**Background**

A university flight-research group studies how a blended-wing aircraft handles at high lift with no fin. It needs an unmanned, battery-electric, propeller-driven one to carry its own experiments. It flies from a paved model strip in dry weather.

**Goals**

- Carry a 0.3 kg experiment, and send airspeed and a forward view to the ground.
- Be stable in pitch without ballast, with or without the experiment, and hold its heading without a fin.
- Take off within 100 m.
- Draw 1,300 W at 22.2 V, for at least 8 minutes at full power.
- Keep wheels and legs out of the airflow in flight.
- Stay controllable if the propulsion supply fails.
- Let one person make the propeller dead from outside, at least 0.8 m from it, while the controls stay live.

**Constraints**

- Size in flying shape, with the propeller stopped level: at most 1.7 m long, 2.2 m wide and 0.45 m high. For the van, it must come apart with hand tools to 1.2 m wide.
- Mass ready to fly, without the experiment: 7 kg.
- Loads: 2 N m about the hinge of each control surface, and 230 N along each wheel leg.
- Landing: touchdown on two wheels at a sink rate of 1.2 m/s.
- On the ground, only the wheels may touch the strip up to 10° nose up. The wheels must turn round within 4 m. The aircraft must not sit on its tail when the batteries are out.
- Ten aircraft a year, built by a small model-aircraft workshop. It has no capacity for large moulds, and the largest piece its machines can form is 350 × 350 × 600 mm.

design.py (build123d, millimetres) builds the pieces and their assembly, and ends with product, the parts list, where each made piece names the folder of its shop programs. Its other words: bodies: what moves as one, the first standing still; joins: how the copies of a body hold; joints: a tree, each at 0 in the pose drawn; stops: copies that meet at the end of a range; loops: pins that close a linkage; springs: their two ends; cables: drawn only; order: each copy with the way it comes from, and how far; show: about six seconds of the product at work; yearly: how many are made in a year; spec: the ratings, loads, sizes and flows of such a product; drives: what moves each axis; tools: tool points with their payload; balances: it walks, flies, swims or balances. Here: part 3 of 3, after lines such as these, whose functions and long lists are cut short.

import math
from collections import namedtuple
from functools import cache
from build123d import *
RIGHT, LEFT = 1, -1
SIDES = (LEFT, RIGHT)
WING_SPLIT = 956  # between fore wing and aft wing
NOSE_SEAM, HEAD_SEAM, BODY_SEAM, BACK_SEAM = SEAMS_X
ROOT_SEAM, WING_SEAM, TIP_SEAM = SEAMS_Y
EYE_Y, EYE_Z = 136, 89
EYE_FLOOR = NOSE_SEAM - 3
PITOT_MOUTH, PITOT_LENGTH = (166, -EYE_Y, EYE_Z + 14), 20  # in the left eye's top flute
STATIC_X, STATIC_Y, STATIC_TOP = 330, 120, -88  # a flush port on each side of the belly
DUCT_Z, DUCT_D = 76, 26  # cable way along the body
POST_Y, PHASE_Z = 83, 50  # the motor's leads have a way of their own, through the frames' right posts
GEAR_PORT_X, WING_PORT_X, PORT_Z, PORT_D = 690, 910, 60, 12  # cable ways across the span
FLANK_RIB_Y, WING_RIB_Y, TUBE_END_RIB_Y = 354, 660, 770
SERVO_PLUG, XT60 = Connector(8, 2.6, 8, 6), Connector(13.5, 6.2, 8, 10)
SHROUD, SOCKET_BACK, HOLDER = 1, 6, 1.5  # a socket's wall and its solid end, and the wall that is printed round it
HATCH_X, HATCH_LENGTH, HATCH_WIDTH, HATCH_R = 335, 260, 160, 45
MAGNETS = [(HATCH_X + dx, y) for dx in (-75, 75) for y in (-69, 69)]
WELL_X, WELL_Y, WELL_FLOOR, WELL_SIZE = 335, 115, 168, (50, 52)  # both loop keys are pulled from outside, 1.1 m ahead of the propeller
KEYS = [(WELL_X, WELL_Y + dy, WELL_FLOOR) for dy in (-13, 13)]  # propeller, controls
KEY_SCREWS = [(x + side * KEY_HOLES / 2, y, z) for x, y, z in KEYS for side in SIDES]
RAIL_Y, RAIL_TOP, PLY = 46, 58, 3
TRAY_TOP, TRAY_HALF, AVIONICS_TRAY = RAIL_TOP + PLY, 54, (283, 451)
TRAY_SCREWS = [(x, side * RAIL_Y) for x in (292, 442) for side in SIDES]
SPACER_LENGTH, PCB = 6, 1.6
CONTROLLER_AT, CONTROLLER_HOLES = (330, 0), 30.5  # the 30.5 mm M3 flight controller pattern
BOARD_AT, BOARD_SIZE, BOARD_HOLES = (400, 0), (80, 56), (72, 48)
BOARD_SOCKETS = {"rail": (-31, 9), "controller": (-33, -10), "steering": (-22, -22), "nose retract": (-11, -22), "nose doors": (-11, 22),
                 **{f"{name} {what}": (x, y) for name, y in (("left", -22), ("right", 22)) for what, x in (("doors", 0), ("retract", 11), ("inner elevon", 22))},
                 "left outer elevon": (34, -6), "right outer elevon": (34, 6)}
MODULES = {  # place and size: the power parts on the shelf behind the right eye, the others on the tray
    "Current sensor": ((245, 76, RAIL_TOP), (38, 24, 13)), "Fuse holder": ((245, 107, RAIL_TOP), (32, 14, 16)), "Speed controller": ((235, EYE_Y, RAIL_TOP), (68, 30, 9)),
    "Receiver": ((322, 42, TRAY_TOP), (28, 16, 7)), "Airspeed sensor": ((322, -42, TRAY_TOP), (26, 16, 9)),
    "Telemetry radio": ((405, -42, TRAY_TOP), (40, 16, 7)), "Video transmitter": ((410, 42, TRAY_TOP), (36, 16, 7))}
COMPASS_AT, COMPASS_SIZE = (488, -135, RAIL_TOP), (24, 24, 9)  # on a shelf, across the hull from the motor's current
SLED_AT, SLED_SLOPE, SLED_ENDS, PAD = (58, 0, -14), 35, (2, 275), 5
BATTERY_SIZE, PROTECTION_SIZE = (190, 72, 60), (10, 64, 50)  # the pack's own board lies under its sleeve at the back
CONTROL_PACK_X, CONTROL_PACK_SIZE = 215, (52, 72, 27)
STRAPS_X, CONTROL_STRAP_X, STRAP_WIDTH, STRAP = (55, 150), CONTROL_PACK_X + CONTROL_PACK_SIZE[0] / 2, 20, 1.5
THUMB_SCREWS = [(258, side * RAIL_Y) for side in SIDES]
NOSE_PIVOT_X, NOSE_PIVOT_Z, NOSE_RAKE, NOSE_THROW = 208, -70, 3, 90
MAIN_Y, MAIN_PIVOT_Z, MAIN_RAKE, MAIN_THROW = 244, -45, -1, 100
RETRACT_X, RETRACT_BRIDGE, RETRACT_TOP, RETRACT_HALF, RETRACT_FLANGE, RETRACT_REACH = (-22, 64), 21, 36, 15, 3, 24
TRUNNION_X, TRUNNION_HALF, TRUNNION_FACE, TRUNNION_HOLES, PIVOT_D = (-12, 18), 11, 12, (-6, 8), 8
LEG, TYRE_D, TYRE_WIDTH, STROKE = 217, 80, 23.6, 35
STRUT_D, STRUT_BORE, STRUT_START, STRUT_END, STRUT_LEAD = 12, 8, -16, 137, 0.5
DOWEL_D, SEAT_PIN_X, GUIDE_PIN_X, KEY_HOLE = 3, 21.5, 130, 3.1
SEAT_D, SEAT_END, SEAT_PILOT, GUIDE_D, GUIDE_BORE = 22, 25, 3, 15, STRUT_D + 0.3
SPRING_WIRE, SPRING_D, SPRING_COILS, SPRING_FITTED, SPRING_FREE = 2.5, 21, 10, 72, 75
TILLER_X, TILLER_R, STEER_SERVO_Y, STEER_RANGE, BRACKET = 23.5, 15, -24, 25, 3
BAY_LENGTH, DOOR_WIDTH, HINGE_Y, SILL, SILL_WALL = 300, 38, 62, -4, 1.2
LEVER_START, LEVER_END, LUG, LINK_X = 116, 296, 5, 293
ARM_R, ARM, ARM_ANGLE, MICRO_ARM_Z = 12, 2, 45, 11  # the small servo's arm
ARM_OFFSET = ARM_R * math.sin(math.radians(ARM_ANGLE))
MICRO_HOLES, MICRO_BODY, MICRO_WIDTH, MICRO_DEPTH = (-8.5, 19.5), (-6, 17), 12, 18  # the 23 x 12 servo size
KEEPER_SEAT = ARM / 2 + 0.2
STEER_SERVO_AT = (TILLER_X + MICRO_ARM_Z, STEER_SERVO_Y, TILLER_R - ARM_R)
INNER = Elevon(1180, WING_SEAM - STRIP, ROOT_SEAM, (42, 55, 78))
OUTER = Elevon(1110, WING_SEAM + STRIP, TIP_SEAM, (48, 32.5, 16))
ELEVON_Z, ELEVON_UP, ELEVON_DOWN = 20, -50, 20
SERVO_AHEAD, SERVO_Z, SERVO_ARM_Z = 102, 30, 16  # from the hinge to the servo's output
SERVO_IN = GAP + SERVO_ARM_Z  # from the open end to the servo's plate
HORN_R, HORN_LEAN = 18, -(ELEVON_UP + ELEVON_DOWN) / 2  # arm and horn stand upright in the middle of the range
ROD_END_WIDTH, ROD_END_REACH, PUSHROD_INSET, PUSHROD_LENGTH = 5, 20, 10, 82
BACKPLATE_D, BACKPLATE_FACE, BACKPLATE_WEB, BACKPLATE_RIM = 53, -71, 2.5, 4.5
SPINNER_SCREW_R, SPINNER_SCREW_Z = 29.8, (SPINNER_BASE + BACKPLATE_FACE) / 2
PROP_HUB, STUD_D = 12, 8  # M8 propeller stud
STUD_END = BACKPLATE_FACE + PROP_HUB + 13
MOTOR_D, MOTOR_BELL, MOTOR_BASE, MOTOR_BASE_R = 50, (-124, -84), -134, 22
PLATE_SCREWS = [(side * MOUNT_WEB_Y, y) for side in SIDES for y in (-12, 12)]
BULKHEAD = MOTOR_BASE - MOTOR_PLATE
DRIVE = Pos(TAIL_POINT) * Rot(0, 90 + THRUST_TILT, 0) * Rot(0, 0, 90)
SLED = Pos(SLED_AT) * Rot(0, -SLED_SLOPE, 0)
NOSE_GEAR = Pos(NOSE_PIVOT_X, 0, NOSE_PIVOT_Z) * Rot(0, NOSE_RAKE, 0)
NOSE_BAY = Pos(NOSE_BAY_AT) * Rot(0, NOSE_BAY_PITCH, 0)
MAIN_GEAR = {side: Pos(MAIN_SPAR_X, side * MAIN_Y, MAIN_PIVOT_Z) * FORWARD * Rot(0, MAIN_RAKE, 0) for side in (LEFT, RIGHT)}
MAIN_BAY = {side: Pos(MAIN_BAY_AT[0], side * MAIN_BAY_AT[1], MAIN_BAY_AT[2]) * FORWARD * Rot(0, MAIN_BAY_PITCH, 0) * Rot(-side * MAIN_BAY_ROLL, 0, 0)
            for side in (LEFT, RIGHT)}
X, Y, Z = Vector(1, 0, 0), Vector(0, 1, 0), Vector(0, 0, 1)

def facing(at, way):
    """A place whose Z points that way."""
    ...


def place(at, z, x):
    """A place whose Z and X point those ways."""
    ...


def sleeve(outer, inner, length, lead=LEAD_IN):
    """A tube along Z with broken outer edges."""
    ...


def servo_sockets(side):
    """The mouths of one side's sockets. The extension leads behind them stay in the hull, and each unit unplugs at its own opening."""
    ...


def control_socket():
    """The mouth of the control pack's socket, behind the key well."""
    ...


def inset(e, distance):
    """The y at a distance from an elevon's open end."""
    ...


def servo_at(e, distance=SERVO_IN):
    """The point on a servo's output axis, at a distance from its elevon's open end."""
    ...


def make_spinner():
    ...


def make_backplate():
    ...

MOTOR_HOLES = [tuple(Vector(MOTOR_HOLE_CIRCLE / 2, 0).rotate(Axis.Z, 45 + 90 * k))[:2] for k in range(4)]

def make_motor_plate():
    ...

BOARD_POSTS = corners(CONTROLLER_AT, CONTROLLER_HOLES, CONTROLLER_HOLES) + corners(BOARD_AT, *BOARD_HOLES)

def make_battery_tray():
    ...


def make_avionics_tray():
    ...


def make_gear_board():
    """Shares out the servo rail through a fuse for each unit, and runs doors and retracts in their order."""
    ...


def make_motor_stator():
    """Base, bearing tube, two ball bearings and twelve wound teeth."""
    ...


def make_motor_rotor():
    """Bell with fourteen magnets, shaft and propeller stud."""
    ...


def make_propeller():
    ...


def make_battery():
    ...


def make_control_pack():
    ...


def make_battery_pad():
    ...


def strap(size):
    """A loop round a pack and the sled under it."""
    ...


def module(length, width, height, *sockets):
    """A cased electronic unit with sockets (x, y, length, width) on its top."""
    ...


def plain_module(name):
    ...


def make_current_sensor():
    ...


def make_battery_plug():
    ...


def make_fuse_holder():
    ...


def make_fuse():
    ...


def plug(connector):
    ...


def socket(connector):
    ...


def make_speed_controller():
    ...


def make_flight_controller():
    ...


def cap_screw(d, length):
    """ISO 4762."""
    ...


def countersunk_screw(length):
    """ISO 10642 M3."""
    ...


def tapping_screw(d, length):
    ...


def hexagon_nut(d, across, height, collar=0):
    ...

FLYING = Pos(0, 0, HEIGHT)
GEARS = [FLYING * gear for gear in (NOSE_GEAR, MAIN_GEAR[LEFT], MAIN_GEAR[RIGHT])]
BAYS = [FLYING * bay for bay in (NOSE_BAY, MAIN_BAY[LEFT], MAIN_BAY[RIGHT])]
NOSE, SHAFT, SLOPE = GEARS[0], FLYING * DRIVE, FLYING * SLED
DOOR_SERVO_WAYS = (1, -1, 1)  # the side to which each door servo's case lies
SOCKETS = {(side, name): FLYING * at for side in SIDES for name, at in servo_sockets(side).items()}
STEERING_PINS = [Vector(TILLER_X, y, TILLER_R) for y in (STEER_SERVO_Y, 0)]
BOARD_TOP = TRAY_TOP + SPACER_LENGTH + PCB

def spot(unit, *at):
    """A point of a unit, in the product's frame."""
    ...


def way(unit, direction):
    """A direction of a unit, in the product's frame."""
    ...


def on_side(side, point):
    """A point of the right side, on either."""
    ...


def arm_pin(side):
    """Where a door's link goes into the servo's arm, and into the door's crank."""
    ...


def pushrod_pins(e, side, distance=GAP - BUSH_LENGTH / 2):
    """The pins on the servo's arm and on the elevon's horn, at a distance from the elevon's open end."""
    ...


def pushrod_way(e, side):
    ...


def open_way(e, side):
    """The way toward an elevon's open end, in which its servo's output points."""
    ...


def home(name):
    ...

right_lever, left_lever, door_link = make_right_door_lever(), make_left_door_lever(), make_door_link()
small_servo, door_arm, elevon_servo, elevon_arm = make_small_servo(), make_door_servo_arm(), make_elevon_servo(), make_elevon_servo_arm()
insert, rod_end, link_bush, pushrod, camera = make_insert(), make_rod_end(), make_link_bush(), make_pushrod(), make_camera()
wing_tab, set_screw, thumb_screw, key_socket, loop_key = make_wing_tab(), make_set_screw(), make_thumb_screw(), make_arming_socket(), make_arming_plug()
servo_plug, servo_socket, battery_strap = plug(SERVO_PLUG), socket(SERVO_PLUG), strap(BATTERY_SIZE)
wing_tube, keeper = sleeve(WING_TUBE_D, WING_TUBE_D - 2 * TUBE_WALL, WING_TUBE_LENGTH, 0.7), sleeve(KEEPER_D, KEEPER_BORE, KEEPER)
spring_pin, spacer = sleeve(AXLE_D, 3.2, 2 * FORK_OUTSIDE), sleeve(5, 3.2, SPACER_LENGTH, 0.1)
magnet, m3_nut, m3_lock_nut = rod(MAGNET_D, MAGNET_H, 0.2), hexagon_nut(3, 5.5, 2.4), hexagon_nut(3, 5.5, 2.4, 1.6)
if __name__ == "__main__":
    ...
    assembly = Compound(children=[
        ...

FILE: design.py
        *[b * place((LINK_X + MICRO_ARM_Z, 0, ARM_OFFSET), -X, s * Y) * small_servo for b, s in zip(BAYS, DOOR_SERVO_WAYS)],  # Door servo
        *[b * place((LINK_X + MICRO_ARM_Z, 0, ARM_OFFSET), -X, Y.rotate(Axis.X, ARM_ANGLE)) * door_arm for b in BAYS],  # Door servo arm
        *[b * facing((LINK_X + MICRO_ARM_Z - 2, s * y, ARM_OFFSET), -X) * tapping_screw(2.2, 6.5) for b, s in zip(BAYS, DOOR_SERVO_WAYS) for y in MICRO_HOLES],  # Door servo screw
        *[b * place(arm_pin(s)[0], -X, arm_pin(s)[1] - arm_pin(s)[0]) * door_link for b in BAYS for s in SIDES],  # Door link
        *[b * facing(at + KEEPER_SEAT * X, X) * keeper for b in BAYS for s in SIDES for at in arm_pin(s)],  # Door keeper

        SHAFT * make_motor_stator(),  # Motor stator-1
        SHAFT * make_motor_rotor(),  # Motor rotor-1
        SHAFT * Pos(0, 0, BULKHEAD) * make_motor_plate(),  # Motor plate-1
        *[SHAFT * facing((x, y, BULKHEAD), -Z) * cap_screw(4, 8) for x, y in MOTOR_HOLES],  # Motor screw
        *[SHAFT * Pos(x, y, BULKHEAD) * insert for x, y in PLATE_SCREWS],  # Plate insert
        *[SHAFT * Pos(x, y, MOTOR_BASE) * cap_screw(3, 8) for x, y in PLATE_SCREWS],  # Plate screw
        SHAFT * make_backplate(),  # Backplate-1
        SHAFT * make_propeller(),  # Propeller-1
        SHAFT * Pos(0, 0, BACKPLATE_FACE + PROP_HUB) * sleeve(16, 8.4, 1.6, 0.1),  # Propeller washer-1
        SHAFT * Pos(0, 0, BACKPLATE_FACE + PROP_HUB + 1.6) * hexagon_nut(8, 13, 6.8, 2.4),  # Propeller nut-1
        SHAFT * make_spinner(),  # Spinner-1
        *[SHAFT * facing((0, s * SPINNER_SCREW_R, SPINNER_SCREW_Z), s * Y) * countersunk_screw(8) for s in SIDES],  # Spinner screw

        SLOPE * make_battery_tray(),  # Battery tray-1
        SLOPE * Pos(0, 0, PLY) * make_battery_pad(),  # Battery pad-1
        SLOPE * Pos(PAD, 0, PLY) * make_battery(),  # Battery-1
        *[SLOPE * Pos(x, 0, 0) * battery_strap for x in STRAPS_X],  # Battery strap

        SLOPE * Pos(CONTROL_PACK_X, 0, PLY) * make_control_pack(),  # Control battery-1
        SLOPE * Pos(CONTROL_STRAP_X, 0, 0) * strap(CONTROL_PACK_SIZE),  # Short strap-1
        *[SLOPE * Pos(x, y, 0) * insert for x, y in THUMB_SCREWS],  # Sled insert
        *[SLOPE * Pos(x, y, PLY) * thumb_screw for x, y in THUMB_SCREWS],  # Thumb screw
        home("Current sensor") * Pos(MODULES["Current sensor"][1][0] / 2, 0, MODULES["Current sensor"][1][2] / 2) * make_battery_plug(),  # Battery plug-1
        home("Current sensor") * make_current_sensor(),  # Current sensor-1
        home("Speed controller") * make_speed_controller(),  # Speed controller-1
        home("Fuse holder") * make_fuse_holder(),  # Fuse holder-1
        home("Fuse holder") * Pos(0, 0, MODULES["Fuse holder"][1][2]) * make_fuse(),  # Fuse-1
        FLYING * control_socket() * socket(XT60),  # Control socket-1
        FLYING * control_socket() * plug(XT60),  # Control plug-1
        *[FLYING * Pos(at) * key_socket for at in KEYS],  # Arming socket
        *[FLYING * Pos(at) * loop_key for at in KEYS],  # Arming plug
        *[FLYING * Pos(x, y, z + 2.5) * tapping_screw(2.9, 9.5) for x, y, z in KEY_SCREWS],  # Socket screw

        FLYING * Pos(0, 0, RAIL_TOP) * make_avionics_tray(),  # Avionics tray-1
        *[FLYING * Pos(x, y, TRAY_TOP) * tapping_screw(2.9, 9.5) for x, y in TRAY_SCREWS],  # Tray screw
        FLYING * Pos(COMPASS_AT) * module(*COMPASS_SIZE, (0, 0, 9, 5)),  # Satellite receiver-1
        home("Receiver") * plain_module("Receiver"),  # Receiver-1
        home("Airspeed sensor") * plain_module("Airspeed sensor"),  # Airspeed sensor-1
        home("Telemetry radio") * plain_module("Telemetry radio"),  # Telemetry radio-1
        home("Video transmitter") * plain_module("Video transmitter"),  # Video transmitter-1
        FLYING * Pos(*CONTROLLER_AT, BOARD_TOP - PCB) * make_flight_controller(),  # Flight controller-1
        FLYING * Pos(*BOARD_AT, BOARD_TOP - PCB) * make_gear_board(),  # Gear board-1
        *[FLYING * Pos(x, y, TRAY_TOP) * spacer for x, y in BOARD_POSTS],  # Board spacer
        *[FLYING * Pos(x, y, BOARD_TOP) * cap_screw(3, 16) for x, y in BOARD_POSTS],  # Board screw
        *[FLYING * facing((x, y, RAIL_TOP), -Z) * m3_lock_nut for x, y in BOARD_POSTS],  # Tray nut
    ])


# ======== The product

PAINT = "#33312f paint"
GEAR_NAMES, SIDE_NAMES = ("nose", "left", "right"), {LEFT: "left", RIGHT: "right"}
GEAR_SECTIONS, THROWS = ("Head-1", "Left flank-1", "Right flank-1"), (NOSE_THROW, MAIN_THROW, MAIN_THROW)
DOORS = ({LEFT: "left nose door", RIGHT: "right nose door"}, {LEFT: "left inner door", RIGHT: "left outer door"}, {LEFT: "right outer door", RIGHT: "right inner door"})
SIDE_SECTIONS = ("shoulder", "flank", "haunch", "trailing edge", "fore wing", "aft wing", "tip")
SKIN_PIECES = ["Nose", "Head", "Body", "Back", "Tail", "Hatch", "Spinner", *(name.capitalize() for bay in DOORS for name in bay.values()),
               *(f"{side} {name}" for name in (*SIDE_SECTIONS, "inner elevon", "outer elevon") for side in ("Left", "Right"))]
NYLON_PIECES = ["Left door lever", "Right door lever", "Fork", "Spring seat", "Tiller", "Steering bracket", "Wheel hub", "Wing tab"]


def made(name, material, finish):
    return {name: {"folder": name.lower().replace(" ", "_"), "material": material, "finish": finish}}


def bought(what, finish, material, grams, *threads):
    return {"bought": what, "finish": finish, "material": material, "grams": grams, **({"threads": list(threads)} if threads else {})}


def thread(male, d, pitch, start, end):
    return {"male": male, "d": d, "pitch": pitch, "from": list(start), "to": list(end)}


def copies(name, count, lot=0):
    """The lot-th set of count copies."""
    return [f"{name}-{lot * count + k + 1}" for k in range(count)]


def hinge(name, on, moves, unit, at, axis, swing=None, **more):
    return {"name": name, "type": "hinge", "on": on, "moves": moves, "at": spot(unit, *at), "axis": way(unit, axis), **({"range": list(swing)} if swing else {}), **more}


def pin(first, second, unit, at, axis):
    return {"between": [first, second], "at": spot(unit, *at), "axis": way(unit, axis)}


def put(what, unit=None, *moves):
    """A step of assembly; moves lead from its place outward, in the unit's frame."""
    step = {"put": what if isinstance(what, list) else [what]}
    if len(moves) == 1:
        step |= {"from": way(unit, moves[0].normalized()), "travel": moves[0].length}
    elif moves:
        step["path"] = [way(unit, move) for move in moves]
    return step


def group(name, *steps):
    return {"group": name, "steps": list(steps)}


def connection(side, name):
    """The socket and the plug of one unit."""
    number = list(SOCKETS).index((side, name)) + 1
    return f"Servo socket-{number}", f"Servo plug-{number}"


MOTOR = "brushless outrunner motor 5055, 450 rpm/V, 22.2 V 1300 W, 12 slots, 14 magnets, two ball bearings"
RETRACT = "electric retract actuator for 12 kg models, 6.6 V 1 A, 1.5 N m, throw set from 90 to 100 degrees, locks at both ends, end switches, 12 mm bore"
SERVO = "standard servo 40 x 20, 6.6 V 3 A, 3.2 N m, metal gears 300:1, ball bearings, potentiometer, aluminium arm"
SMALL_SERVO = "micro servo 23 x 12, 6.6 V 1 A, 0.4 N m, metal gears, potentiometer, nylon arm"
CARBON, BLACK = "carbon fibre", "black plastic"

pieces = {
    **{key: piece for name in SKIN_PIECES for key, piece in made(name, "PA12", PAINT).items()},
    **{key: piece for name in NYLON_PIECES for key, piece in made(name, "PA12", "light grey plastic").items()},
    **made("Strut", "aluminium 7075-T6", "aluminium"),
    **made("Motor plate", "aluminium 6061-T6", "aluminium"), **made("Backplate", "aluminium 6061-T6", "black anodised aluminium"),
    **made("Axle sleeve", "brass C360", "brass"), **made("Link bush", "brass C360", "brass"),
    **made("Door link", "stainless steel 304", "stainless steel"), **made("Steering link", "stainless steel 304", "stainless steel"),  # hard-drawn wire
    **made("Battery tray", "plywood", "plywood"), **made("Avionics tray", "plywood", "plywood"), **made("Gear board", "FR4", "green plastic"),
    "Main spar": bought("carbon tube 18 x 16 x 1082", BLACK, CARBON, 89), "Rear spar": bought("telescoping carbon tube 12 x 10.1 x 1082", BLACK, CARBON, 55),
    "Wing tube": bought("carbon tube 10 x 8 x 344", BLACK, CARBON, 15), "Keel": bought("carbon tube 12 x 10 x 1000", BLACK, CARBON, 54),
    "Inner hinge rod": bought("carbon rod 3 x 385", BLACK, CARBON, 4), "Outer hinge rod": bought("carbon rod 3 x 347", BLACK, CARBON, 4),
    "Motor stator": bought(MOTOR, "copper", "steel", 185, *[thread(False, 4, 0.7, (x, y, MOTOR_BASE), (x, y, MOTOR_BASE + 7)) for x, y in MOTOR_HOLES]),
    "Motor rotor": bought(MOTOR, "black anodised aluminium", "steel", 135, thread(True, 8, 1.25, (0, 0, STUD_END), (0, 0, BACKPLATE_FACE + PROP_HUB - 2))),
    "Propeller": bought("two-blade carbon pusher propeller 14 x 9 inch", PAINT, CARBON, 40),
    "Retract": bought(RETRACT, "black anodised aluminium", "aluminium", 70),
    "Trunnion": bought(RETRACT, "aluminium", "aluminium", 28, *[thread(False, 3, 0.5, (x, 0, -TRUNNION_FACE), (x, 0, -STRUT_D / 2)) for x in TRUNNION_HOLES]),
    "Leg spring": bought(f"compression spring {SPRING_WIRE} x {SPRING_D}, free length {SPRING_FREE}, {SPRING_COILS + 2} coils, closed and ground, 6.1 N/mm", "zinc steel", "spring steel", 26),
    "Elevon servo": bought(SERVO, BLACK, "PA6-GF30", 60),
    "Elevon servo arm": bought(SERVO, "red anodised aluminium", "aluminium", 6, thread(False, 3, 0.5, (HORN_R, 0, SERVO_ARM_Z), (HORN_R, 0, SERVO_ARM_Z - 3))),
    "Door servo": bought(SMALL_SERVO, "blue plastic", "PA6-GF30", 17), "Door servo arm": bought(SMALL_SERVO, "white plastic", "PA6", 2),
    "Steering servo": bought(SMALL_SERVO, "blue plastic", "PA6-GF30", 17), "Steering servo arm": bought(SMALL_SERVO, "white plastic", "PA6", 2),
    "Rod end": bought("nylon rod end M3, 4.8 mm eye", BLACK, "PA6", 1, thread(False, 3, 0.5, (ROD_END_REACH, 0, 0), (ROD_END_REACH - 13, 0, 0))),
    **dict.fromkeys(("Door keeper", "Steering keeper"), bought("toothed push-on clip for 1.5 mm wire", "blackened steel", "spring steel", 0.05)),
    "Tyre": bought("foam tyre 80 x 24, 30 mm bore", "black rubber", "foam", 16),
    **dict.fromkeys(("First door pin", "Second door pin"), bought("half-length grooved pin ISO 8745 3 x 16", "zinc steel", "steel", 0.9)),
    "Spring pin": bought("coiled spring pin ISO 8750 5 x 40", "blackened steel", "spring steel", 3.5),
    "Thumb screw": bought("knurled thumb screw DIN 464 M3 x 8", "zinc steel", "steel", 3.7, thread(True, 3, 0.5, (0, 0, -8), (0, 0, 0))),
    "Camera": bought("bullet camera 18 mm, 5 V 1 W, M8 x 1 stem", "#4a423c paint", "aluminium", 24, thread(True, 8, 1, (0, 0, -10), (0, 0, 0))),
    "Battery": bought("lithium polymer battery 6S 22.2 V 12000 mAh 15 C, with 100 A protection circuit, balancer and thermistor", "blue plastic", "lithium polymer", 1560),
    "Control battery": bought("lithium iron phosphate battery 2S 6.6 V 2500 mAh 20 C, with 30 A protection circuit, balancer and thermistor", "green plastic", "lithium iron phosphate", 165),
    "Battery pad": bought("self-adhesive foam pad 72 x 60 x 5", "black rubber", "foam", 3),
    "Battery strap": bought("hook-and-loop strap 20 x 350", "red fabric", "fabric", 6), "Short strap": bought("hook-and-loop strap 20 x 260", "red fabric", "fabric", 4),
    "Fuse": bought("maxi blade fuse 32 V 80 A", "beige plastic", "PA6", 6), "Fuse holder": bought("maxi blade fuse holder 32 V 80 A", BLACK, "PA6", 12),
    "Servo plug": bought("keyed three-pole servo plug, 2.54 mm, 4 A", BLACK, "PA6", 0.4), "Servo socket": bought("keyed three-pole servo socket, 2.54 mm, 4 A", BLACK, "PA6", 0.6),
    "Battery plug": bought("XT90 plug, 90 A", "yellow plastic", "PA6", 8),
    "Control plug": bought("XT60 plug, 60 A", "yellow plastic", "PA6", 3.5), "Control socket": bought("XT60 socket, 60 A", "yellow plastic", "PA6", 3.5),
    "Arming socket": bought("XT90 panel socket, 90 A", "yellow plastic", "PA6", 10), "Arming plug": bought("XT90-S anti-spark loop key, the arming switch, 90 A", "red plastic", "PA6", 12),
    "Current sensor": bought("power module 26 V 90 A with current sensor and 5 V 3 A output", BLACK, "FR4", 22),
    "Speed controller": bought("brushless speed controller 26 V 80 A, opto, with brake", "blue anodised aluminium", "aluminium", 80),
    "Flight controller": bought("flight controller board 30.5 mm, 1 W, with a 5 V and a 6.6 V input, gyros and accelerometers", BLACK, "FR4", 10),
    "Satellite receiver": bought("GNSS receiver with compass, 5 V", "beige plastic", "FR4", 12), "Receiver": bought("radio control receiver 2.4 GHz, 5 V", BLACK, "FR4", 6),
    "Airspeed sensor": bought("air data sensor for pitot and static pressure, with two static nipples, 5 V", "grey plastic", "FR4", 6),
    "Telemetry radio": bought("telemetry radio 868 MHz, 5 V 0.5 W", BLACK, "FR4", 12), "Video transmitter": bought("video transmitter 5.8 GHz, 5 V 3 W", "grey plastic", "FR4", 12),
    "Board spacer": bought("nylon spacer 5 x 3.2 x 6", "white plastic", "PA6", 0.1),
    **{name: {"bought": size} for size, names in {
        "MAGNET 10x3": ("Seat magnet", "Hatch magnet"), "INSERT M3x6": ("Horn insert", "Deck insert", "Plate insert", "Tab insert", "Hinge insert", "Sled insert"),
        f"ROD M3x{PUSHROD_LENGTH}": ("Pushrod",), "ISO4026 M3x8": ("Hinge set screw",),
        "TAPPING 2.2x6.5": ("Steering servo screw", "Door servo screw"), "TAPPING 2.9x9.5": ("Elevon servo screw", "Tray screw", "Socket screw"),
        "ISO4762 M3x8": ("Wing screw", "Deck screw", "Plate screw", "Bracket screw"), "ISO4762 M3x10": ("Arm screw", "Horn screw", "Strut screw"),
        "ISO4762 M3x16": ("Board screw",), "ISO4762 M4x8": ("Motor screw",), "ISO10642 M3x8": ("Spinner screw",),
        "ISO4032 M3": ("Jam nut",), "ISO10511 M3": ("Tray nut",), "ISO7040 M8": ("Propeller nut",), "ISO4035 M8x1": ("Camera nut",), "ISO7089 M8": ("Propeller washer",),
        "DIN6799 10": ("Strut clip",), "ISO2338 3x18": ("Guide pin",), "ISO2338 3x20": ("Seat pin",)}.items() for name in names},
}

pieces["Backplate"]["threads"] = [thread(False, 3, 0.5, (0, s * BACKPLATE_D / 2, SPINNER_SCREW_Z), (0, s * (BACKPLATE_D / 2 - BACKPLATE_RIM), SPINNER_SCREW_Z)) for s in SIDES]

# The propeller drive.
bodies = {"airframe": ["Body-1"],
          "propeller": ["Motor rotor-1", "Backplate-1", "Propeller-1", "Propeller washer-1", "Propeller nut-1", "Spinner-1", *copies("Spinner screw", 2)]}
joints = [hinge("propeller", "airframe", "propeller", SHAFT, (0, 0, sum(MOTOR_BELL) / 2), Z)]
drives = [{"joint": "propeller", "by": ["Motor stator-1", "Motor rotor-1"], "rated": 1.3, "peak": 1.7, "speed": 54000}]
loops, stops, springs = [], [], []

# The body and what it holds.
# The knurled inserts are melted in
SEAT_MAGNETS, HATCH_MAGNETS = copies("Seat magnet", len(MAGNETS)), copies("Hatch magnet", len(MAGNETS))
SHELF_MODULES, TRAY_MODULES = ([name for name, (at, _) in MODULES.items() if at[2] == level] for level in (RAIL_TOP, TRAY_TOP))
joins = [[a + "-1", b + "-1", "glue"] for a, b in (("Nose", "Head"), ("Head", "Body"), ("Body", "Back"), ("Back", "Tail"), ("Main spar", "Body"), ("Rear spar", "Back"),
                                                    ("Battery pad", "Nose"), ("Control socket", "Head"), *(("Keel", name) for name in ("Head", "Body", "Back", "Tail")))]
joins += [join for a, b in zip(SEAT_MAGNETS, HATCH_MAGNETS) for join in ([a, "Head-1", "glue"], [b, "Hatch-1", "glue"], [a, b, "magnet"])]
joins += [[insert_copy, "Tail-1", "press"] for insert_copy in copies("Plate insert", 4)] + [[insert_copy, "Head-1", "press"] for insert_copy in copies("Sled insert", 2)]
# The modules sit on foam tape and peel off
joins += [[name + "-1", "Avionics tray-1", "glue"] for name in TRAY_MODULES] + [[name + "-1", "Head-1", "glue"] for name in (*SHELF_MODULES, "Satellite receiver")]
# The straps close by hook and loop
STRAPS = {**dict.fromkeys(copies("Battery strap", 2), "Battery-1"), "Short strap-1": "Control battery-1"}
joins += [join for strap_copy, pack in STRAPS.items() for join in ([strap_copy, pack, "tie"], [strap_copy, "Battery tray-1", "glue"])]
# Sprung contacts grip the plugs and the fuse, which pull out by hand
joins += [[a, b, "press"] for a, b in (("Battery plug-1", "Current sensor-1"), ("Control plug-1", "Control socket-1"), ("Fuse-1", "Fuse holder-1"),
                                       *zip(copies("Arming plug", 2), copies("Arming socket", 2)), *(connection(*key) for key in SOCKETS))]

# The three retracts with their legs, wheels and doors.
bay_steps = []
for k, (name, g, b, section, throw) in enumerate(zip(GEAR_NAMES, GEARS, BAYS, GEAR_SECTIONS, THROWS)):
    one = lambda piece: f"{piece}-{k + 1}"
    seat_copy, strut_body = (f"Spring seat-{k}", f"{name} leg") if k else ("Tiller-1", "nose strut")
    lowered = {f"{name} doors": 90, f"{name} retract": throw}
    bodies[f"{name} leg"] = [one("Trunnion")]
    bodies.setdefault(strut_body, []).extend([one("Strut"), one("Strut clip"), seat_copy, one("Seat pin"), one("Guide pin"), one("Leg spring")])
    bodies |= {f"{name} fork": [one("Fork"), one("Spring pin"), one("Axle sleeve")], f"{name} wheel": [one("Wheel hub"), one("Tyre")], f"{name} door arm": [one("Door servo arm")]}
    joints += [hinge(f"{name} retract", "airframe", f"{name} leg", g, (0, 0, 0), Y, (0, throw), after={f"{name} doors": 90}, lifted=True),
               hinge(f"{name} doors", "airframe", f"{name} door arm", b, (LINK_X + MICRO_ARM_Z - 4, 0, ARM_OFFSET), X, (0, 90), lifted=True)]
    if k:
        bodies[f"{name} leg"].append(f"Strut screw-{k}")
        fixing = [put(f"Strut screw-{k}", g, -14 * Z)]
    else:
        keepers = copies("Steering keeper", 2)
        bodies["nose leg"] += ["Steering bracket-1", "Steering servo-1", *copies("Bracket screw", 2), *copies("Steering servo screw", 2)]
        bodies |= {"steering arm": ["Steering servo arm-1"], "steering link": ["Steering link-1", *keepers]}
        # It steers, and the legs spring, while it stands on its lowered wheels
        joints += [hinge("steering", "nose leg", "nose strut", g, (0, 0, 0), X, (-STEER_RANGE, STEER_RANGE), after=lowered, lifted=True),
                   hinge("steering arm", "nose leg", "steering arm", g, Vector(STEER_SERVO_AT) - 4 * X, X),
                   hinge("steering link", "steering arm", "steering link", g, STEERING_PINS[0], X)]
        loops.append(pin("steering link", "nose strut", g, STEERING_PINS[1], X))
        drives.append({"joint": "steering", "by": ["Steering servo-1", "Steering servo arm-1"], "rated": 0.3, "peak": 0.4, "speed": 320})
        joins += [["Tiller-1", "Strut-1", "glue"], *([keeper_copy, "Steering link-1", "clamp"] for keeper_copy in keepers)]
        bay_steps.append(group("steering servo", put("Steering bracket-1"), put(["Steering servo-1", "Steering servo arm-1"], g, -25 * X),
                               put(copies("Steering servo screw", 2), g, -8 * X)))
        fixing = [put("@steering servo", g, -50 * Z), put(copies("Bracket screw", 2), g, -12 * Z), put("Steering link-1", g, -5 * X, -45 * Y), put(keepers, g, 2.6 * X, 3 * Z, -45 * Y)]
    joints += [{"name": f"{name} stroke", "type": "slide", "on": strut_body, "moves": f"{name} fork", "at": spot(g, GUIDE_PIN_X, 0, 0), "axis": way(g, -X),
                "range": [0, STROKE], "after": lowered, "lifted": True},
               hinge(f"{name} wheel", f"{name} fork", f"{name} wheel", g, (LEG, 0, 0), Y)]
    stops += [{"joint": f"{name} stroke", "at": at, "between": [one("Fork"), other]} for at, other in ((0, one("Guide pin")), (STROKE, seat_copy))]
    springs.append({"copy": one("Leg spring"), "from": [strut_body, spot(g, SEAT_END, 0, 0)], "to": [f"{name} fork", spot(g, SEAT_END + SPRING_FITTED, 0, 0)]})
    drives += [{"joint": f"{name} retract", "by": [one("Retract"), one("Trunnion")], "rated": 1, "peak": 1.5, "speed": 25, "brake": True},
               {"joint": f"{name} doors", "by": [one("Door servo"), one("Door servo arm")], "rated": 0.3, "peak": 0.4, "speed": 400}]
    joins += [[one(a), one(other), "press"] for a, other in (("Seat pin", "Strut"), ("Guide pin", "Strut"), ("Spring pin", "Fork"), ("Spring pin", "Axle sleeve"))]
    joins += [[one("Tyre"), one("Wheel hub"), "glue"], [one("Strut clip"), one("Strut"), "snap"], *([insert_copy, section, "press"] for insert_copy in copies("Deck insert", 4, k))]

    bay_steps += [
        group(f"{name} wheel", put(one("Wheel hub")), put(one("Tyre"), g, 30 * Y), put(one("Axle sleeve"), g, 30 * Y)),
        group(f"{name} leg", put(one("Strut")), put(seat_copy, g, -50 * X), put(one("Seat pin"), g, 25 * Y), put(one("Leg spring"), g, 120 * X), put(one("Fork"), g, 80 * X),
              put(one("Guide pin"), g, 22 * Y), put(f"@{name} wheel", g, 55 * X), put(one("Spring pin"), g, -45 * Y)),
        group(f"{name} retract", put([one("Retract"), one("Trunnion")]), put(f"@{name} leg", g, 85 * X), put(one("Strut clip"), g, -25 * Z), *fixing)]
    fitting = [put(section), put(copies("Deck insert", 4, k), g, -10 * Z),
               put([one("Door servo"), one("Door servo arm")], b, -35 * X, -50 * Z), put(copies("Door servo screw", 2, k), b, -10 * X)]
    if k:
        for unit in ("doors", "retract"):
            socket_copy, plug_copy = connection(SIDES[k - 1], unit)
            joins.append([socket_copy, section, "glue"])
            fitting += [put(socket_copy, FLYING, -150 * Z), put(plug_copy, FLYING, -150 * Z)]
    closing = [put(f"@{name} retract", g, -150 * Z), put(copies("Deck screw", 4, k), g, -12 * Z)]
    for n, side in enumerate(SIDES):
        leaf, lever, link = DOORS[k][side], one(f"{SIDE_NAMES[side].capitalize()} door lever"), copies("Door link", 2, k)[n]
        first_pin, second_pin, keepers = copies("First door pin", 2, k)[n], copies("Second door pin", 2, k)[n], copies("Door keeper", 2, 2 * k + n)
        bodies |= {leaf: [f"{leaf.capitalize()}-1", lever], f"{leaf} link": [link, *keepers]}
        joints += [hinge(leaf, "airframe", leaf, b, (LEVER_START, side * HINGE_Y, 0), side * X), hinge(f"{leaf} link", f"{name} door arm", f"{leaf} link", b, arm_pin(side)[0], X)]
        loops.append(pin(f"{leaf} link", leaf, b, arm_pin(side)[1], X))
        joins += [[f"{leaf.capitalize()}-1", lever, "glue"], [first_pin, section, "press"], [second_pin, section, "press"], *([keeper_copy, link, "clamp"] for keeper_copy in keepers)]
        fitting += [put(lever, b, 10 * Z, -6 * X - side * 10 * Y, -side * 33.5 * Y, -70 * Z), put(first_pin, b, -13 * X, -side * 40 * Y, -70 * Z),
                    put(second_pin, b, 13 * X, 25 * Z, -12 * X, 17 * Z, -50 * X, -side * 50 * Y, -110 * Z),
                    put(link, b, -4.8 * X, 45 * Z, -side * 39 * Y, -60 * X, -120 * Z),
                    put(keepers[0], b, 2.6 * X, side * 14 * Y, -70 * Z), put(keepers[1], b, 2.6 * X, 16 * Z, -side * 42 * Y, -90 * Z)]
        closing.append(put(f"{leaf.capitalize()}-1", b, -25 * Z))
    bay_steps.append(group(f"{name} bay", *fitting, *closing))

# The wings with their elevons. The outer wings and the hinge rods are not glued.
wing_steps = []
for k, side in enumerate(SIDES):
    name, out = SIDE_NAMES[side], side * Y
    one, own = lambda piece: f"{piece}-{k + 1}", lambda piece: f"{name.capitalize()} {piece}-1"
    fitting = {}
    for n, (e, kind, strip) in enumerate(((INNER, "inner", "trailing edge"), (OUTER, "outer", "aft wing")), 2 * k):
        flap, its = f"{name} {kind}", lambda piece: f"{piece}-{n + 1}"
        (arm_end, horn_end), (arm_bush, horn_bush) = copies("Rod end", 2, n), copies("Link bush", 2, n)
        opening, along = open_way(e, side), pushrod_way(e, side)
        bodies |= {f"{flap} elevon": [own(f"{kind} elevon"), its("Horn insert"), its("Horn screw"), horn_bush],
                   f"{flap} arm": [its("Elevon servo arm"), its("Arm screw"), arm_bush], f"{flap} pushrod": [its("Pushrod"), its("Jam nut"), arm_end, horn_end]}
        joints += [hinge(f"{flap} elevon", "airframe", f"{flap} elevon", FLYING, (e.x, side * (e.open_y + e.shut_y) / 2, ELEVON_Z), Y, (ELEVON_UP, ELEVON_DOWN)),
                   hinge(f"{flap} arm", "airframe", f"{flap} arm", FLYING, on_side(side, servo_at(e, SERVO_IN - 7)), Y),
                   hinge(f"{flap} pushrod", f"{flap} arm", f"{flap} pushrod", FLYING, pushrod_pins(e, side)[0], Y)]
        loops.append(pin(f"{flap} pushrod", f"{flap} elevon", FLYING, pushrod_pins(e, side)[1], Y))
        drives.append({"joint": f"{flap} elevon", "by": [its("Elevon servo"), its("Elevon servo arm")], "rated": 2, "peak": 3.2, "speed": 430})
        joins += [[its("Horn insert"), own(f"{kind} elevon"), "press"], [its("Hinge insert"), own(strip), "press"], [connection(side, f"{kind} elevon")[0], own("haunch"), "glue"],
                  [its("Pushrod"), horn_end, "glue"]]  # the length is set at the servo's end
        wing_steps += [
            group(f"{flap} pushrod", put(its("Pushrod")), put(its("Jam nut"), FLYING, -15 * along), put(arm_end, FLYING, -12 * along), put(horn_end, FLYING, 12 * along),
                  put([arm_bush, horn_bush], FLYING, 8 * opening)),
            group(f"{flap} elevon", put(own(f"{kind} elevon")), put(its("Horn insert"), FLYING, 12 * opening))]
        fitting[e] = [put([its("Elevon servo"), its("Elevon servo arm")], FLYING, 70 * opening), put(copies("Elevon servo screw", 4, n), FLYING, 50 * opening),
                      put(f"@{flap} elevon", FLYING, 310 * X), put(one(f"{kind.capitalize()} hinge rod"), FLYING, 390 * opening),
                      put(its("Hinge insert"), FLYING, -15 * Z), put(its("Hinge set screw"), FLYING, -20 * Z),
                      put(f"@{flap} pushrod", FLYING, 25 * opening), put([its("Arm screw"), its("Horn screw")], FLYING, 30 * opening)]
    joins += [[own(a), own(b), "glue"] for a, b in (("shoulder", "flank"), ("flank", "haunch"), ("haunch", "trailing edge"), ("fore wing", "aft wing"), ("aft wing", "tip"))]
    joins += [[own(a), b, "glue"] for a, b in (("shoulder", "Head-1"), ("flank", "Body-1"), ("haunch", "Back-1"), ("flank", "Main spar-1"), ("haunch", "Rear spar-1"),
                                               ("aft wing", one("Wing tube")))]
    tabs, tab_inserts = copies("Wing tab", 2, k), copies("Tab insert", 2, k)
    joins += [join for tab, insert_copy in zip(tabs, tab_inserts) for join in ([tab, own("fore wing"), "glue"], [insert_copy, tab, "press"])]
    root_sockets, root_plugs = map(list, zip(*(connection(side, f"{kind} elevon") for kind in ("inner", "outer"))))
    wing_steps += [
        group(f"{name} side", put(f"@{name} bay"), put(own("shoulder"), FLYING, -20 * X), put(own("haunch"), FLYING, 20 * X), put(own("trailing edge"), FLYING, 20 * X),
              put(root_sockets, FLYING, 45 * out)),
        put(f"@{name} side", FLYING, 390 * out), *fitting[INNER], put(root_plugs, FLYING, 40 * out),
        group(f"{name} wing", put(own("aft wing")), put(own("fore wing"), FLYING, -20 * X), put(own("tip"), FLYING, 20 * out),
              put(tabs, FLYING, -15 * out), put(tab_inserts, FLYING, -10 * Z), put(one("Wing tube"), FLYING, -240 * out), *fitting[OUTER]),
        put(f"@{name} wing", FLYING, 120 * out), put(copies("Wing screw", 2, k), FLYING, -25 * Z)]


def through_hatch(name, at, lift):
    """From a shelf up, along the hull, in to its middle and out."""
    return put(name + "-1", FLYING, lift * Z, (HATCH_X + 15 - at[0]) * X, -at[1] * Y, 160 * Z)


order = [
    *bay_steps,
    group("nose", put("Nose-1"), put(copies("Camera", 2), FLYING, -80 * X), put(copies("Camera nut", 2), FLYING, 10 * X), put("Battery pad-1", SLOPE, 220 * X)),
    group("motor", put("Motor plate-1"), put(["Motor stator-1", "Motor rotor-1"], SHAFT, 10 * Z), put(copies("Motor screw", 4), SHAFT, -12 * Z)),
    group("tail", put("Tail-1"), put(copies("Plate insert", 4), SHAFT, 70 * Z), put("@motor", SHAFT, 70 * Z), put(copies("Plate screw", 4), SHAFT, 70 * Z)),
    put("@nose bay"), put(SEAT_MAGNETS, FLYING, 30 * Z), put(copies("Sled insert", 2), SLOPE, 12 * Z), through_hatch("Satellite receiver", COMPASS_AT, 20),
    *[through_hatch(name, MODULES[name][0], 25) for name in SHELF_MODULES[::-1]], put("Control socket-1", FLYING, -40 * Y, 70 * Z),
    put(copies("Arming socket", 2), FLYING, 60 * Z), put(copies("Socket screw", 4), FLYING, 50 * Z),
    put("Keel-1", FLYING, 340 * X), put("Body-1", FLYING, 690 * X), put("Back-1", FLYING, 360 * X),
    put("@tail", FLYING, 25 * X), put("@nose", FLYING, -20 * X),
    put("Main spar-1", FLYING, 720 * Y), put("Rear spar-1", FLYING, 720 * Y),
    *wing_steps,
    group("avionics", put("Avionics tray-1"), put([name + "-1" for name in TRAY_MODULES], FLYING, 20 * Z), put(copies("Board spacer", 8), FLYING, 20 * Z),
          put(["Flight controller-1", "Gear board-1"], FLYING, 20 * Z), put(copies("Board screw", 8), FLYING, 25 * Z), put(copies("Tray nut", 8), FLYING, -10 * Z)),
    put("@avionics", FLYING, 190 * Z), put(copies("Tray screw", 4), FLYING, 15 * Z), through_hatch("Fuse", MODULES["Fuse holder"][0], 16),
    put("Backplate-1", SHAFT, 35 * Z), put("Propeller-1", SHAFT, 30 * Z), put("Propeller washer-1", SHAFT, 16 * Z), put("Propeller nut-1", SHAFT, 14 * Z),
    put("Spinner-1", SHAFT, 40 * Z), put("Spinner screw-1", SHAFT, -12 * Y), put("Spinner screw-2", SHAFT, 12 * Y),
    group("sled", put("Battery tray-1"), put(["Battery-1", "Control battery-1"], SLOPE, 20 * Z), {"put": list(STRAPS), "in_place": "threaded"}),
    put("@sled", SLOPE, 430 * X), put(copies("Thumb screw", 2), SLOPE, 12 * Z),
    put("Battery plug-1", FLYING, 12 * X, 35 * Z, 50 * X, -76 * Y, 140 * Z), put("Control plug-1", FLYING, -40 * Y, 70 * Z),
    group("hatch", put("Hatch-1"), put(HATCH_MAGNETS, FLYING, -8 * Z)), put("@hatch", FLYING, 30 * Z), put(copies("Arming plug", 2), FLYING, 50 * Z)]

# ======== Wiring

def route(radius, corners):
    """Points and directions along a line through corners, each rounded to the radius where the runs allow it."""
    points = [Vector(corner) for corner in corners]
    runs = [b - a for a, b in zip(points, points[1:])]
    ways = [run.normalized() for run in runs]
    spare = [run.length - 1 if k in (0, len(runs) - 1) else run.length / 2 - 0.5 for k, run in enumerate(runs)]
    stations = [(points[0], ways[0])]
    for k, corner in enumerate(points[1:-1]):
        reach = min(radius * math.tan(math.radians(ways[k].get_angle(ways[k + 1])) / 2) + 2, spare[k], spare[k + 1])
        stations += [(corner - ways[k] * reach, ways[k]), (corner + ways[k + 1] * reach, ways[k + 1])]
    return stations + [(points[-1], ways[-1])]


def lead(kind, *corners, onto_leg=()):
    """The cores of one lead, side by side through corners of the aircraft, and on through those on the nose leg."""
    d, colours = kind
    spread = 0.52 * d / math.sin(math.pi / len(colours)) if colours[1:] else 0
    stations = [(body, *station) for body, part in (("airframe", corners), ("nose leg", onto_leg)) if part for station in route(4 * d + 2 * spread, part)]
    cores, across = [[] for _ in colours], Plane((0, 0, 0), z_dir=stations[0][2]).x_dir
    for (body, at, heading), (_, _, before) in zip(stations, [stations[0], *stations]):
        across -= (before + heading) * across.dot(heading) / (1 + before.dot(heading))
        for k, core in enumerate(cores):
            core.append([body, spot(FLYING, *(at + across.rotate(Axis((0, 0, 0), heading), 360 * k / len(colours)) * spread)), list(heading)])
    return [{"d": d, "finish": f"{colour} rubber", "through": core} for colour, core in zip(colours, cores)]


def within(unit, *points):
    """Points of a unit, in the aircraft."""
    return [tuple(spot(unit, *at)) for at in points]


def rising(x, y, z, height):
    """Out of a socket and up or down to a height."""
    return [(x, y, z), (x, y, height)]


def from_board(name, height, dy=0):
    x, y = BOARD_SOCKETS[name]
    return rising(BOARD_AT[0] + x, BOARD_AT[1] + y + dy, BOARD_TOP, height)


def from_controller(x, y, height):
    return rising(CONTROLLER_AT[0] + x, CONTROLLER_AT[1] + y, BOARD_TOP + 2, height)


def from_key(key, side, height):
    """From one of the two cups under a loop key's socket."""
    x, y, z = KEYS[key]
    return rising(x + side * 5.5, y, z - 17, height)


def to_module(name, height):
    (x, y, z), size = MODULES[name]
    return rising(x, y, z + size[2] + 2, height)[::-1]


def on_module(name, *points):
    """Points measured from the middle of a module."""
    at, size = MODULES[name]
    return within(Pos(at) * Pos(0, 0, size[2] / 2), *points)


def duct(y, z, end):
    """One lane of the cable way along the body."""
    return [(HEAD_SEAM - 20, y, DUCT_Z + z), (end, y, DUCT_Z + z)]


def over_the_edge(name, y, low):
    """From the gear board, round the edge of its tray and down."""
    x = BOARD_AT[0] + BOARD_SOCKETS[name][0]
    return [*from_board(name, 88), (x, y, 88), (x, y, low)]


def to_socket(side, name, run):
    back = SERVO_PLUG.depth + SOCKET_BACK
    return within(servo_sockets(side)[name], (0, 0, -back - run), (0, 0, -back))


def from_plug(side, name, run):
    return within(servo_sockets(side)[name], (0, 0, SERVO_PLUG.grip), (0, 0, SERVO_PLUG.grip + run))


def to_door_servo(bay, side):
    x = LINK_X + MICRO_ARM_Z + MICRO_DEPTH - 5
    return within(bay, (x - 12, side * 40, 60), (x, side * 40, 35), (x, side * 40, ARM_OFFSET), (x, side * MICRO_BODY[1], ARM_OFFSET))


def to_retract(gear, run):
    return within(gear, (RETRACT_X[1] + run, 0, RETRACT_BRIDGE + 5), (RETRACT_X[1], 0, RETRACT_BRIDGE + 5))


def to_servo(e, side):
    end = on_side(side, servo_at(e, SERVO_IN + 20)) + Vector(-10, 0, 7)
    return [end - 18 * X, end]


def to_motor(k):
    """One phase, with slack enough to draw its bullet plug out of the tail, through the bulkhead's right window and into the motor's base."""
    x, y, z = 58 + 5 * k, 5 * k - 3, MOTOR_BASE + 5.5
    return within(DRIVE, (x + 55, y - 12, BULKHEAD - 115), (x, y, BULKHEAD - 50), (x, y, z), (math.sqrt(MOTOR_BASE_R ** 2 - y ** 2), y, z))


PLUS, MINUS, BATTERY_PAIR = (5, ["red"]), (5, ["black"]), (5, ["red", "black"])  # diameter of a core, and the cores' colours
RAIL_PLUS, RAIL_MINUS, RAIL_PAIR = (3.2, ["red"]), (3.2, ["black"]), (3.2, ["red", "black"])
SERVO_LEAD, SIGNAL_LEAD, AIR_HOSE = (1.3, ["brown", "red", "orange"]), (1, ["black", "red", "white"]), (4, ["white"])
DATA_LEAD, SATELLITE_LEAD = (1, ["black", "red", "white", "yellow"]), (0.8, ["black", "red", "white", "yellow", "green", "blue"])
PHASES = [("black", -1, -2.4, -1.4), ("yellow", 0, 0, 2.8), ("red", 1, 2.4, -1.4)]  # colour, terminal, and lane in the rings
PROPELLER_KEY, CONTROL_KEY, BESIDE_TRAY = 0, 1, TRAY_HALF + 12
BATTERY_BACK, CONTROL_BACK = PAD + BATTERY_SIZE[0] + PROTECTION_SIZE[0], CONTROL_PACK_X + CONTROL_PACK_SIZE[0]
PITOT_END, XT60_BACK = Vector(PITOT_MOUTH) + PITOT_LENGTH * X, XT60.depth + SOCKET_BACK

# Rails:
#   22.2 V, 60 A at take-off: battery, XT90 plug, current sensor, 80 A fuse and propeller key in the plus lead, speed controller; 6 mm2 silicone wire.
#     The speed controller stops the motor at 3.3 V a cell; the pack's protection opens only at 2.8 V, as when it is left plugged in.
#   6.6 V, 20.5 A with every unit stalled: control battery with its 30 A protection, XT60 plug, control key in the plus lead, gear board; 2.5 mm2 wire.
#     It shares no fuse with the motor, and the board has a fuse for each unit. The propeller key stops the propeller alone, the control key all other drives.
#   5 V, 3 A: the current sensor's output, to the flight controller and through it to radios, sensors and cameras. A fused feed from the 6.6 V rail backs it up.
# Propeller motor, 60 A: speed controller, three phase leads in their own rings, with bullet plugs at both ends; no encoder, braked by the controller.
# Elevon servos, 3 A each: gear board, extension leads by the duct and the wing ports, keyed plugs at the wing roots.
# Retracts and door servos, 1 A each: gear board; the main bays' by the duct and the gear ports, with keyed plugs in the bays. Each retract stops on its own end switches.
# Steering servo, 1 A: gear board, by a lead that crosses on the retract's pivot.
# Receiver, satellite receiver, air data sensor, current sensor, telemetry, both cameras and video: one keyed lead each to the flight controller.
#   Each has ground and 5 V, and then: current sensor, current and voltage; telemetry, TX and RX; air data sensor, SCL and SDA;
#   satellite receiver, TX and RX, and SCL and SDA for its compass; the others, one signal.
# The long leads are laid in as the sections are bonded. None passes under the tray, which lifts out when its plugs are pulled.
# The air hoses are pushed over their nipples, and are drawn only to their ends
cables = [
    *lead(BATTERY_PAIR, *within(SLED, (BATTERY_BACK, 15, 46), (BATTERY_BACK + 30, 15, 46)), (258, 76, 152), *on_module("Current sensor", (76, 0, 58), (76, 0, 0), (37, 0, 0))),
    *lead(PLUS, *on_module("Current sensor", (-19, -6, 0), (-46, -6, 0)), *on_module("Fuse holder", (-46, 0, 0), (-16, 0, 0))),
    *lead(PLUS, *on_module("Fuse holder", (16, 0, 0), (45, 0, 0)), *from_key(PROPELLER_KEY, 1, RAIL_TOP + 8)[::-1]),
    *lead(PLUS, *from_key(PROPELLER_KEY, -1, 115), *on_module("Speed controller", (-14, 7, 52), (-14, 7, 4.5))),

    *lead(MINUS, *on_module("Current sensor", (-14, 7, 6.5), (-14, 7, 48)), *on_module("Speed controller", (-14, -7, 50), (-14, -7, 4.5))),
    *(core for colour, k, dy, dz in PHASES
      for core in lead((4.5, [colour]), *on_module("Speed controller", (34, 7 * k, 0), (110, 7 * k, 0)),
                       *[(x, POST_Y + dy, PHASE_Z + dz) for x in (HEAD_SEAM - 30, BACK_SEAM + 20)], *to_motor(k))),
    *lead(RAIL_PAIR, *within(SLED, (CONTROL_BACK, 15, 16), (CONTROL_BACK + 20, 15, 16)), *within(control_socket(), (0, 0, 60), (0, 0, XT60.grip))),
    *lead(RAIL_PLUS, *within(control_socket(), (-3.6, 0, -XT60_BACK), (-3.6, 0, -39), (-3.6, -45, -39)), *from_key(CONTROL_KEY, 1, WELL_FLOOR - 41)[::-1]),
    *lead(RAIL_PLUS, *from_key(CONTROL_KEY, -1, 98), (366, KEYS[CONTROL_KEY][1], 98), *from_board("rail", 98, 3.6)[::-1]),
    *lead(RAIL_MINUS, *within(control_socket(), (3.6, 0, -XT60_BACK), (3.6, 0, -28), (3.6, -65, -28)), *from_board("rail", 107, -3.6)[::-1]),
    *lead(DATA_LEAD, *from_controller(-15.5, 5.5, 88), (290, BESIDE_TRAY, 88), *to_module("Current sensor", 88)),
    *lead(SIGNAL_LEAD, *from_controller(-8, 15.5, 95), (296, BESIDE_TRAY, 95), *on_module("Speed controller", (31, 0, 32), (31, 0, 4.5))),
    *lead(SIGNAL_LEAD, *from_controller(8, 15.5, 86), *to_module("Receiver", 86)),
    *lead(SIGNAL_LEAD, *from_controller(15.5, 5.5, 82), (358, 42, 82), *to_module("Video transmitter", 82)),
    *lead(DATA_LEAD, *from_controller(8, -15.5, 81), (356, -42, 81), *to_module("Telemetry radio", 81)),
    *lead(DATA_LEAD, *from_controller(-8, -15.5, 84), *to_module("Airspeed sensor", 84)),
    *lead(SATELLITE_LEAD, *from_controller(0, -15.5, 96), *rising(*COMPASS_AT[:2], RAIL_TOP + COMPASS_SIZE[2] + 2, 96)[::-1]),
    *lead((0.9, ["black", "red", "white", "yellow", "green", "blue", "orange", "grey"]), *from_board("controller", 90), *from_controller(15.5, -5.5, 90)[::-1]),
    *lead(SIGNAL_LEAD, (EYE_FLOOR + 10, -EYE_Y, EYE_Z), (210, -EYE_Y, EYE_Z), (290, -BESIDE_TRAY, EYE_Z), *from_controller(-15.5, -5.5, EYE_Z)[::-1]),
    *lead(SIGNAL_LEAD, (EYE_FLOOR + 10, EYE_Y, EYE_Z), (194, EYE_Y, EYE_Z), (200, BESIDE_TRAY, EYE_Z), (300, BESIDE_TRAY - 3, 103), *from_controller(0, 15.5, 103)[::-1]),
    *lead(AIR_HOSE, PITOT_END, PITOT_END + 35 * X, *on_module("Airspeed sensor", (-8, -60, 8), (-8, -30, 0), (-8, -8, 0))),
    *(core for side, x in ((LEFT, 0), (RIGHT, 8))
      for core in lead(AIR_HOSE, *rising(STATIC_X, side * STATIC_Y, STATIC_TOP, -20), *on_module("Airspeed sensor", (x, -36, -50), (x, -36, 0), (x, -8, 0)))),
    *lead(SERVO_LEAD, *over_the_edge("nose doors", BESIDE_TRAY, 20), *to_door_servo(NOSE_BAY, DOOR_SERVO_WAYS[0])),
    *lead(SERVO_LEAD, *over_the_edge("nose retract", -BESIDE_TRAY, 0), *to_retract(NOSE_GEAR, 30)),
    *lead(SERVO_LEAD, *over_the_edge("steering", -BESIDE_TRAY, -10), (300, -BESIDE_TRAY, -50), *within(NOSE_GEAR, (0, -BESIDE_TRAY, 0), (0, -52, 0)),
          onto_leg=within(NOSE_GEAR, (0, -45, 0), (0, -35, 0), (24, -35, 12), (66, -35, 12), (66, STEER_SERVO_Y, 12), (STEER_SERVO_AT[0] + MICRO_DEPTH, STEER_SERVO_Y, 12)))]
for side, door_way in zip(SIDES, DOOR_SERVO_WAYS[1:]):
    name, outward = SIDE_NAMES[side], lambda x, *stations: [(x, side * y, z) for y, z in stations]
    cables += [
        *lead(SERVO_LEAD, *from_board(f"{name} outer elevon", 84), *duct(side * 3, -6, WING_PORT_X - 2), *outward(WING_PORT_X - 2, (40, DUCT_Z - 6), (120, PORT_Z), (FLANK_RIB_Y + 20, PORT_Z)),
              *to_socket(side, "outer elevon", 20)),
        *lead(SERVO_LEAD, *from_plug(side, "outer elevon", 20), *outward(WING_PORT_X - 70, (585, 50), (615, 48)), *outward(WING_SPLIT + 8, (600, 50)), *to_servo(OUTER, side)),  # slack to plug it by hand
        *lead(SERVO_LEAD, *from_board(f"{name} inner elevon", 88), *duct(side * 8, -2, WING_PORT_X + 2), *outward(WING_PORT_X + 2, (40, DUCT_Z - 2), (120, PORT_Z), (FLANK_RIB_Y + 30, PORT_Z)),
              *to_socket(side, "inner elevon", 30)),
        *lead(SERVO_LEAD, *from_plug(side, "inner elevon", 13), *outward(servo_at(INNER).X - 50, (WING_SEAM - 6, 45), (inset(INNER, SERVO_IN + 20), SERVO_Z + 7)), to_servo(INNER, side)[1]),
        *lead(SERVO_LEAD, *from_board(f"{name} doors", 96), *duct(side * 7, 5, GEAR_PORT_X - 2), *outward(GEAR_PORT_X - 2, (40, DUCT_Z + 5), (120, PORT_Z), (ROOT_SEAM + 20, PORT_Z)),
              *to_socket(side, "doors", 30)),
        *lead(SERVO_LEAD, *from_plug(side, "doors", 16), *outward(GEAR_PORT_X - 40, (MAIN_Y - 40, -12)), *to_door_servo(MAIN_BAY[side], door_way)),
        *lead(SERVO_LEAD, *from_board(f"{name} retract", 104), *duct(side * 2.5, 9, GEAR_PORT_X + 2), *outward(GEAR_PORT_X + 2, (40, DUCT_Z + 9), (120, PORT_Z), (ROOT_SEAM + 20, PORT_Z)),
              *to_socket(side, "retract", 30)),
        *lead(SERVO_LEAD, *from_plug(side, "retract", 21), *to_retract(MAIN_GEAR[side], 14))]

every_gear = lambda what, value: {f"{name} {what}": value for name in GEAR_NAMES}
elevons = lambda left, right: {f"{name} {kind} elevon": value for name, value in (("left", left), ("right", right)) for kind in ("inner", "outer")}
product = {
    "name": "Casper blended-wing UAV",
    "yearly": 10,
    "balances": True,
    "pieces": pieces, "bodies": bodies, "joins": joins, "joints": joints, "loops": loops, "stops": stops, "springs": springs, "drives": drives,
    "cables": cables, "order": order,
    "tools": [{"on": "Avionics tray-1", "at": spot(FLYING, AVIONICS_TRAY[0] + 12, 0, TRAY_TOP), "payload_kg": 0.3}],
    "show": [{"move": {"propeller": 720, **elevons(ELEVON_DOWN, ELEVON_UP)}, "seconds": 0.8},
             {"move": {"propeller": 1440, **elevons(ELEVON_UP, ELEVON_DOWN)}, "seconds": 0.8},
             {"move": {"propeller": 2160, **elevons(0, 0), **every_gear("doors", 90)}, "seconds": 0.9},
             {"move": {"propeller": 3240, **{f"{name} retract": throw for name, throw in zip(GEAR_NAMES, THROWS)}}, "seconds": 1.7},
             {"move": {"propeller": 3600, **elevons(ELEVON_UP, ELEVON_UP), **every_gear("stroke", STROKE), **every_gear("wheel", 240)}, "seconds": 0.6},
             {"move": {"propeller": 3960, "steering": STEER_RANGE, **every_gear("stroke", 0), **every_gear("wheel", 480)}, "seconds": 0.6},
             {"move": {"propeller": 4320, "steering": -STEER_RANGE, **every_gear("wheel", 720)}, "seconds": 0.6}],
    "spec": {"size": [1500, 2000, 365], "grams": 7000, "volts": 22.2, "watts": 1300,
             "loads": [*({"joint": name, "newton_metres": 2} for name in elevons(0, 0)), *({"joint": name, "newtons": 230} for name in every_gear("stroke", 0))]},
}
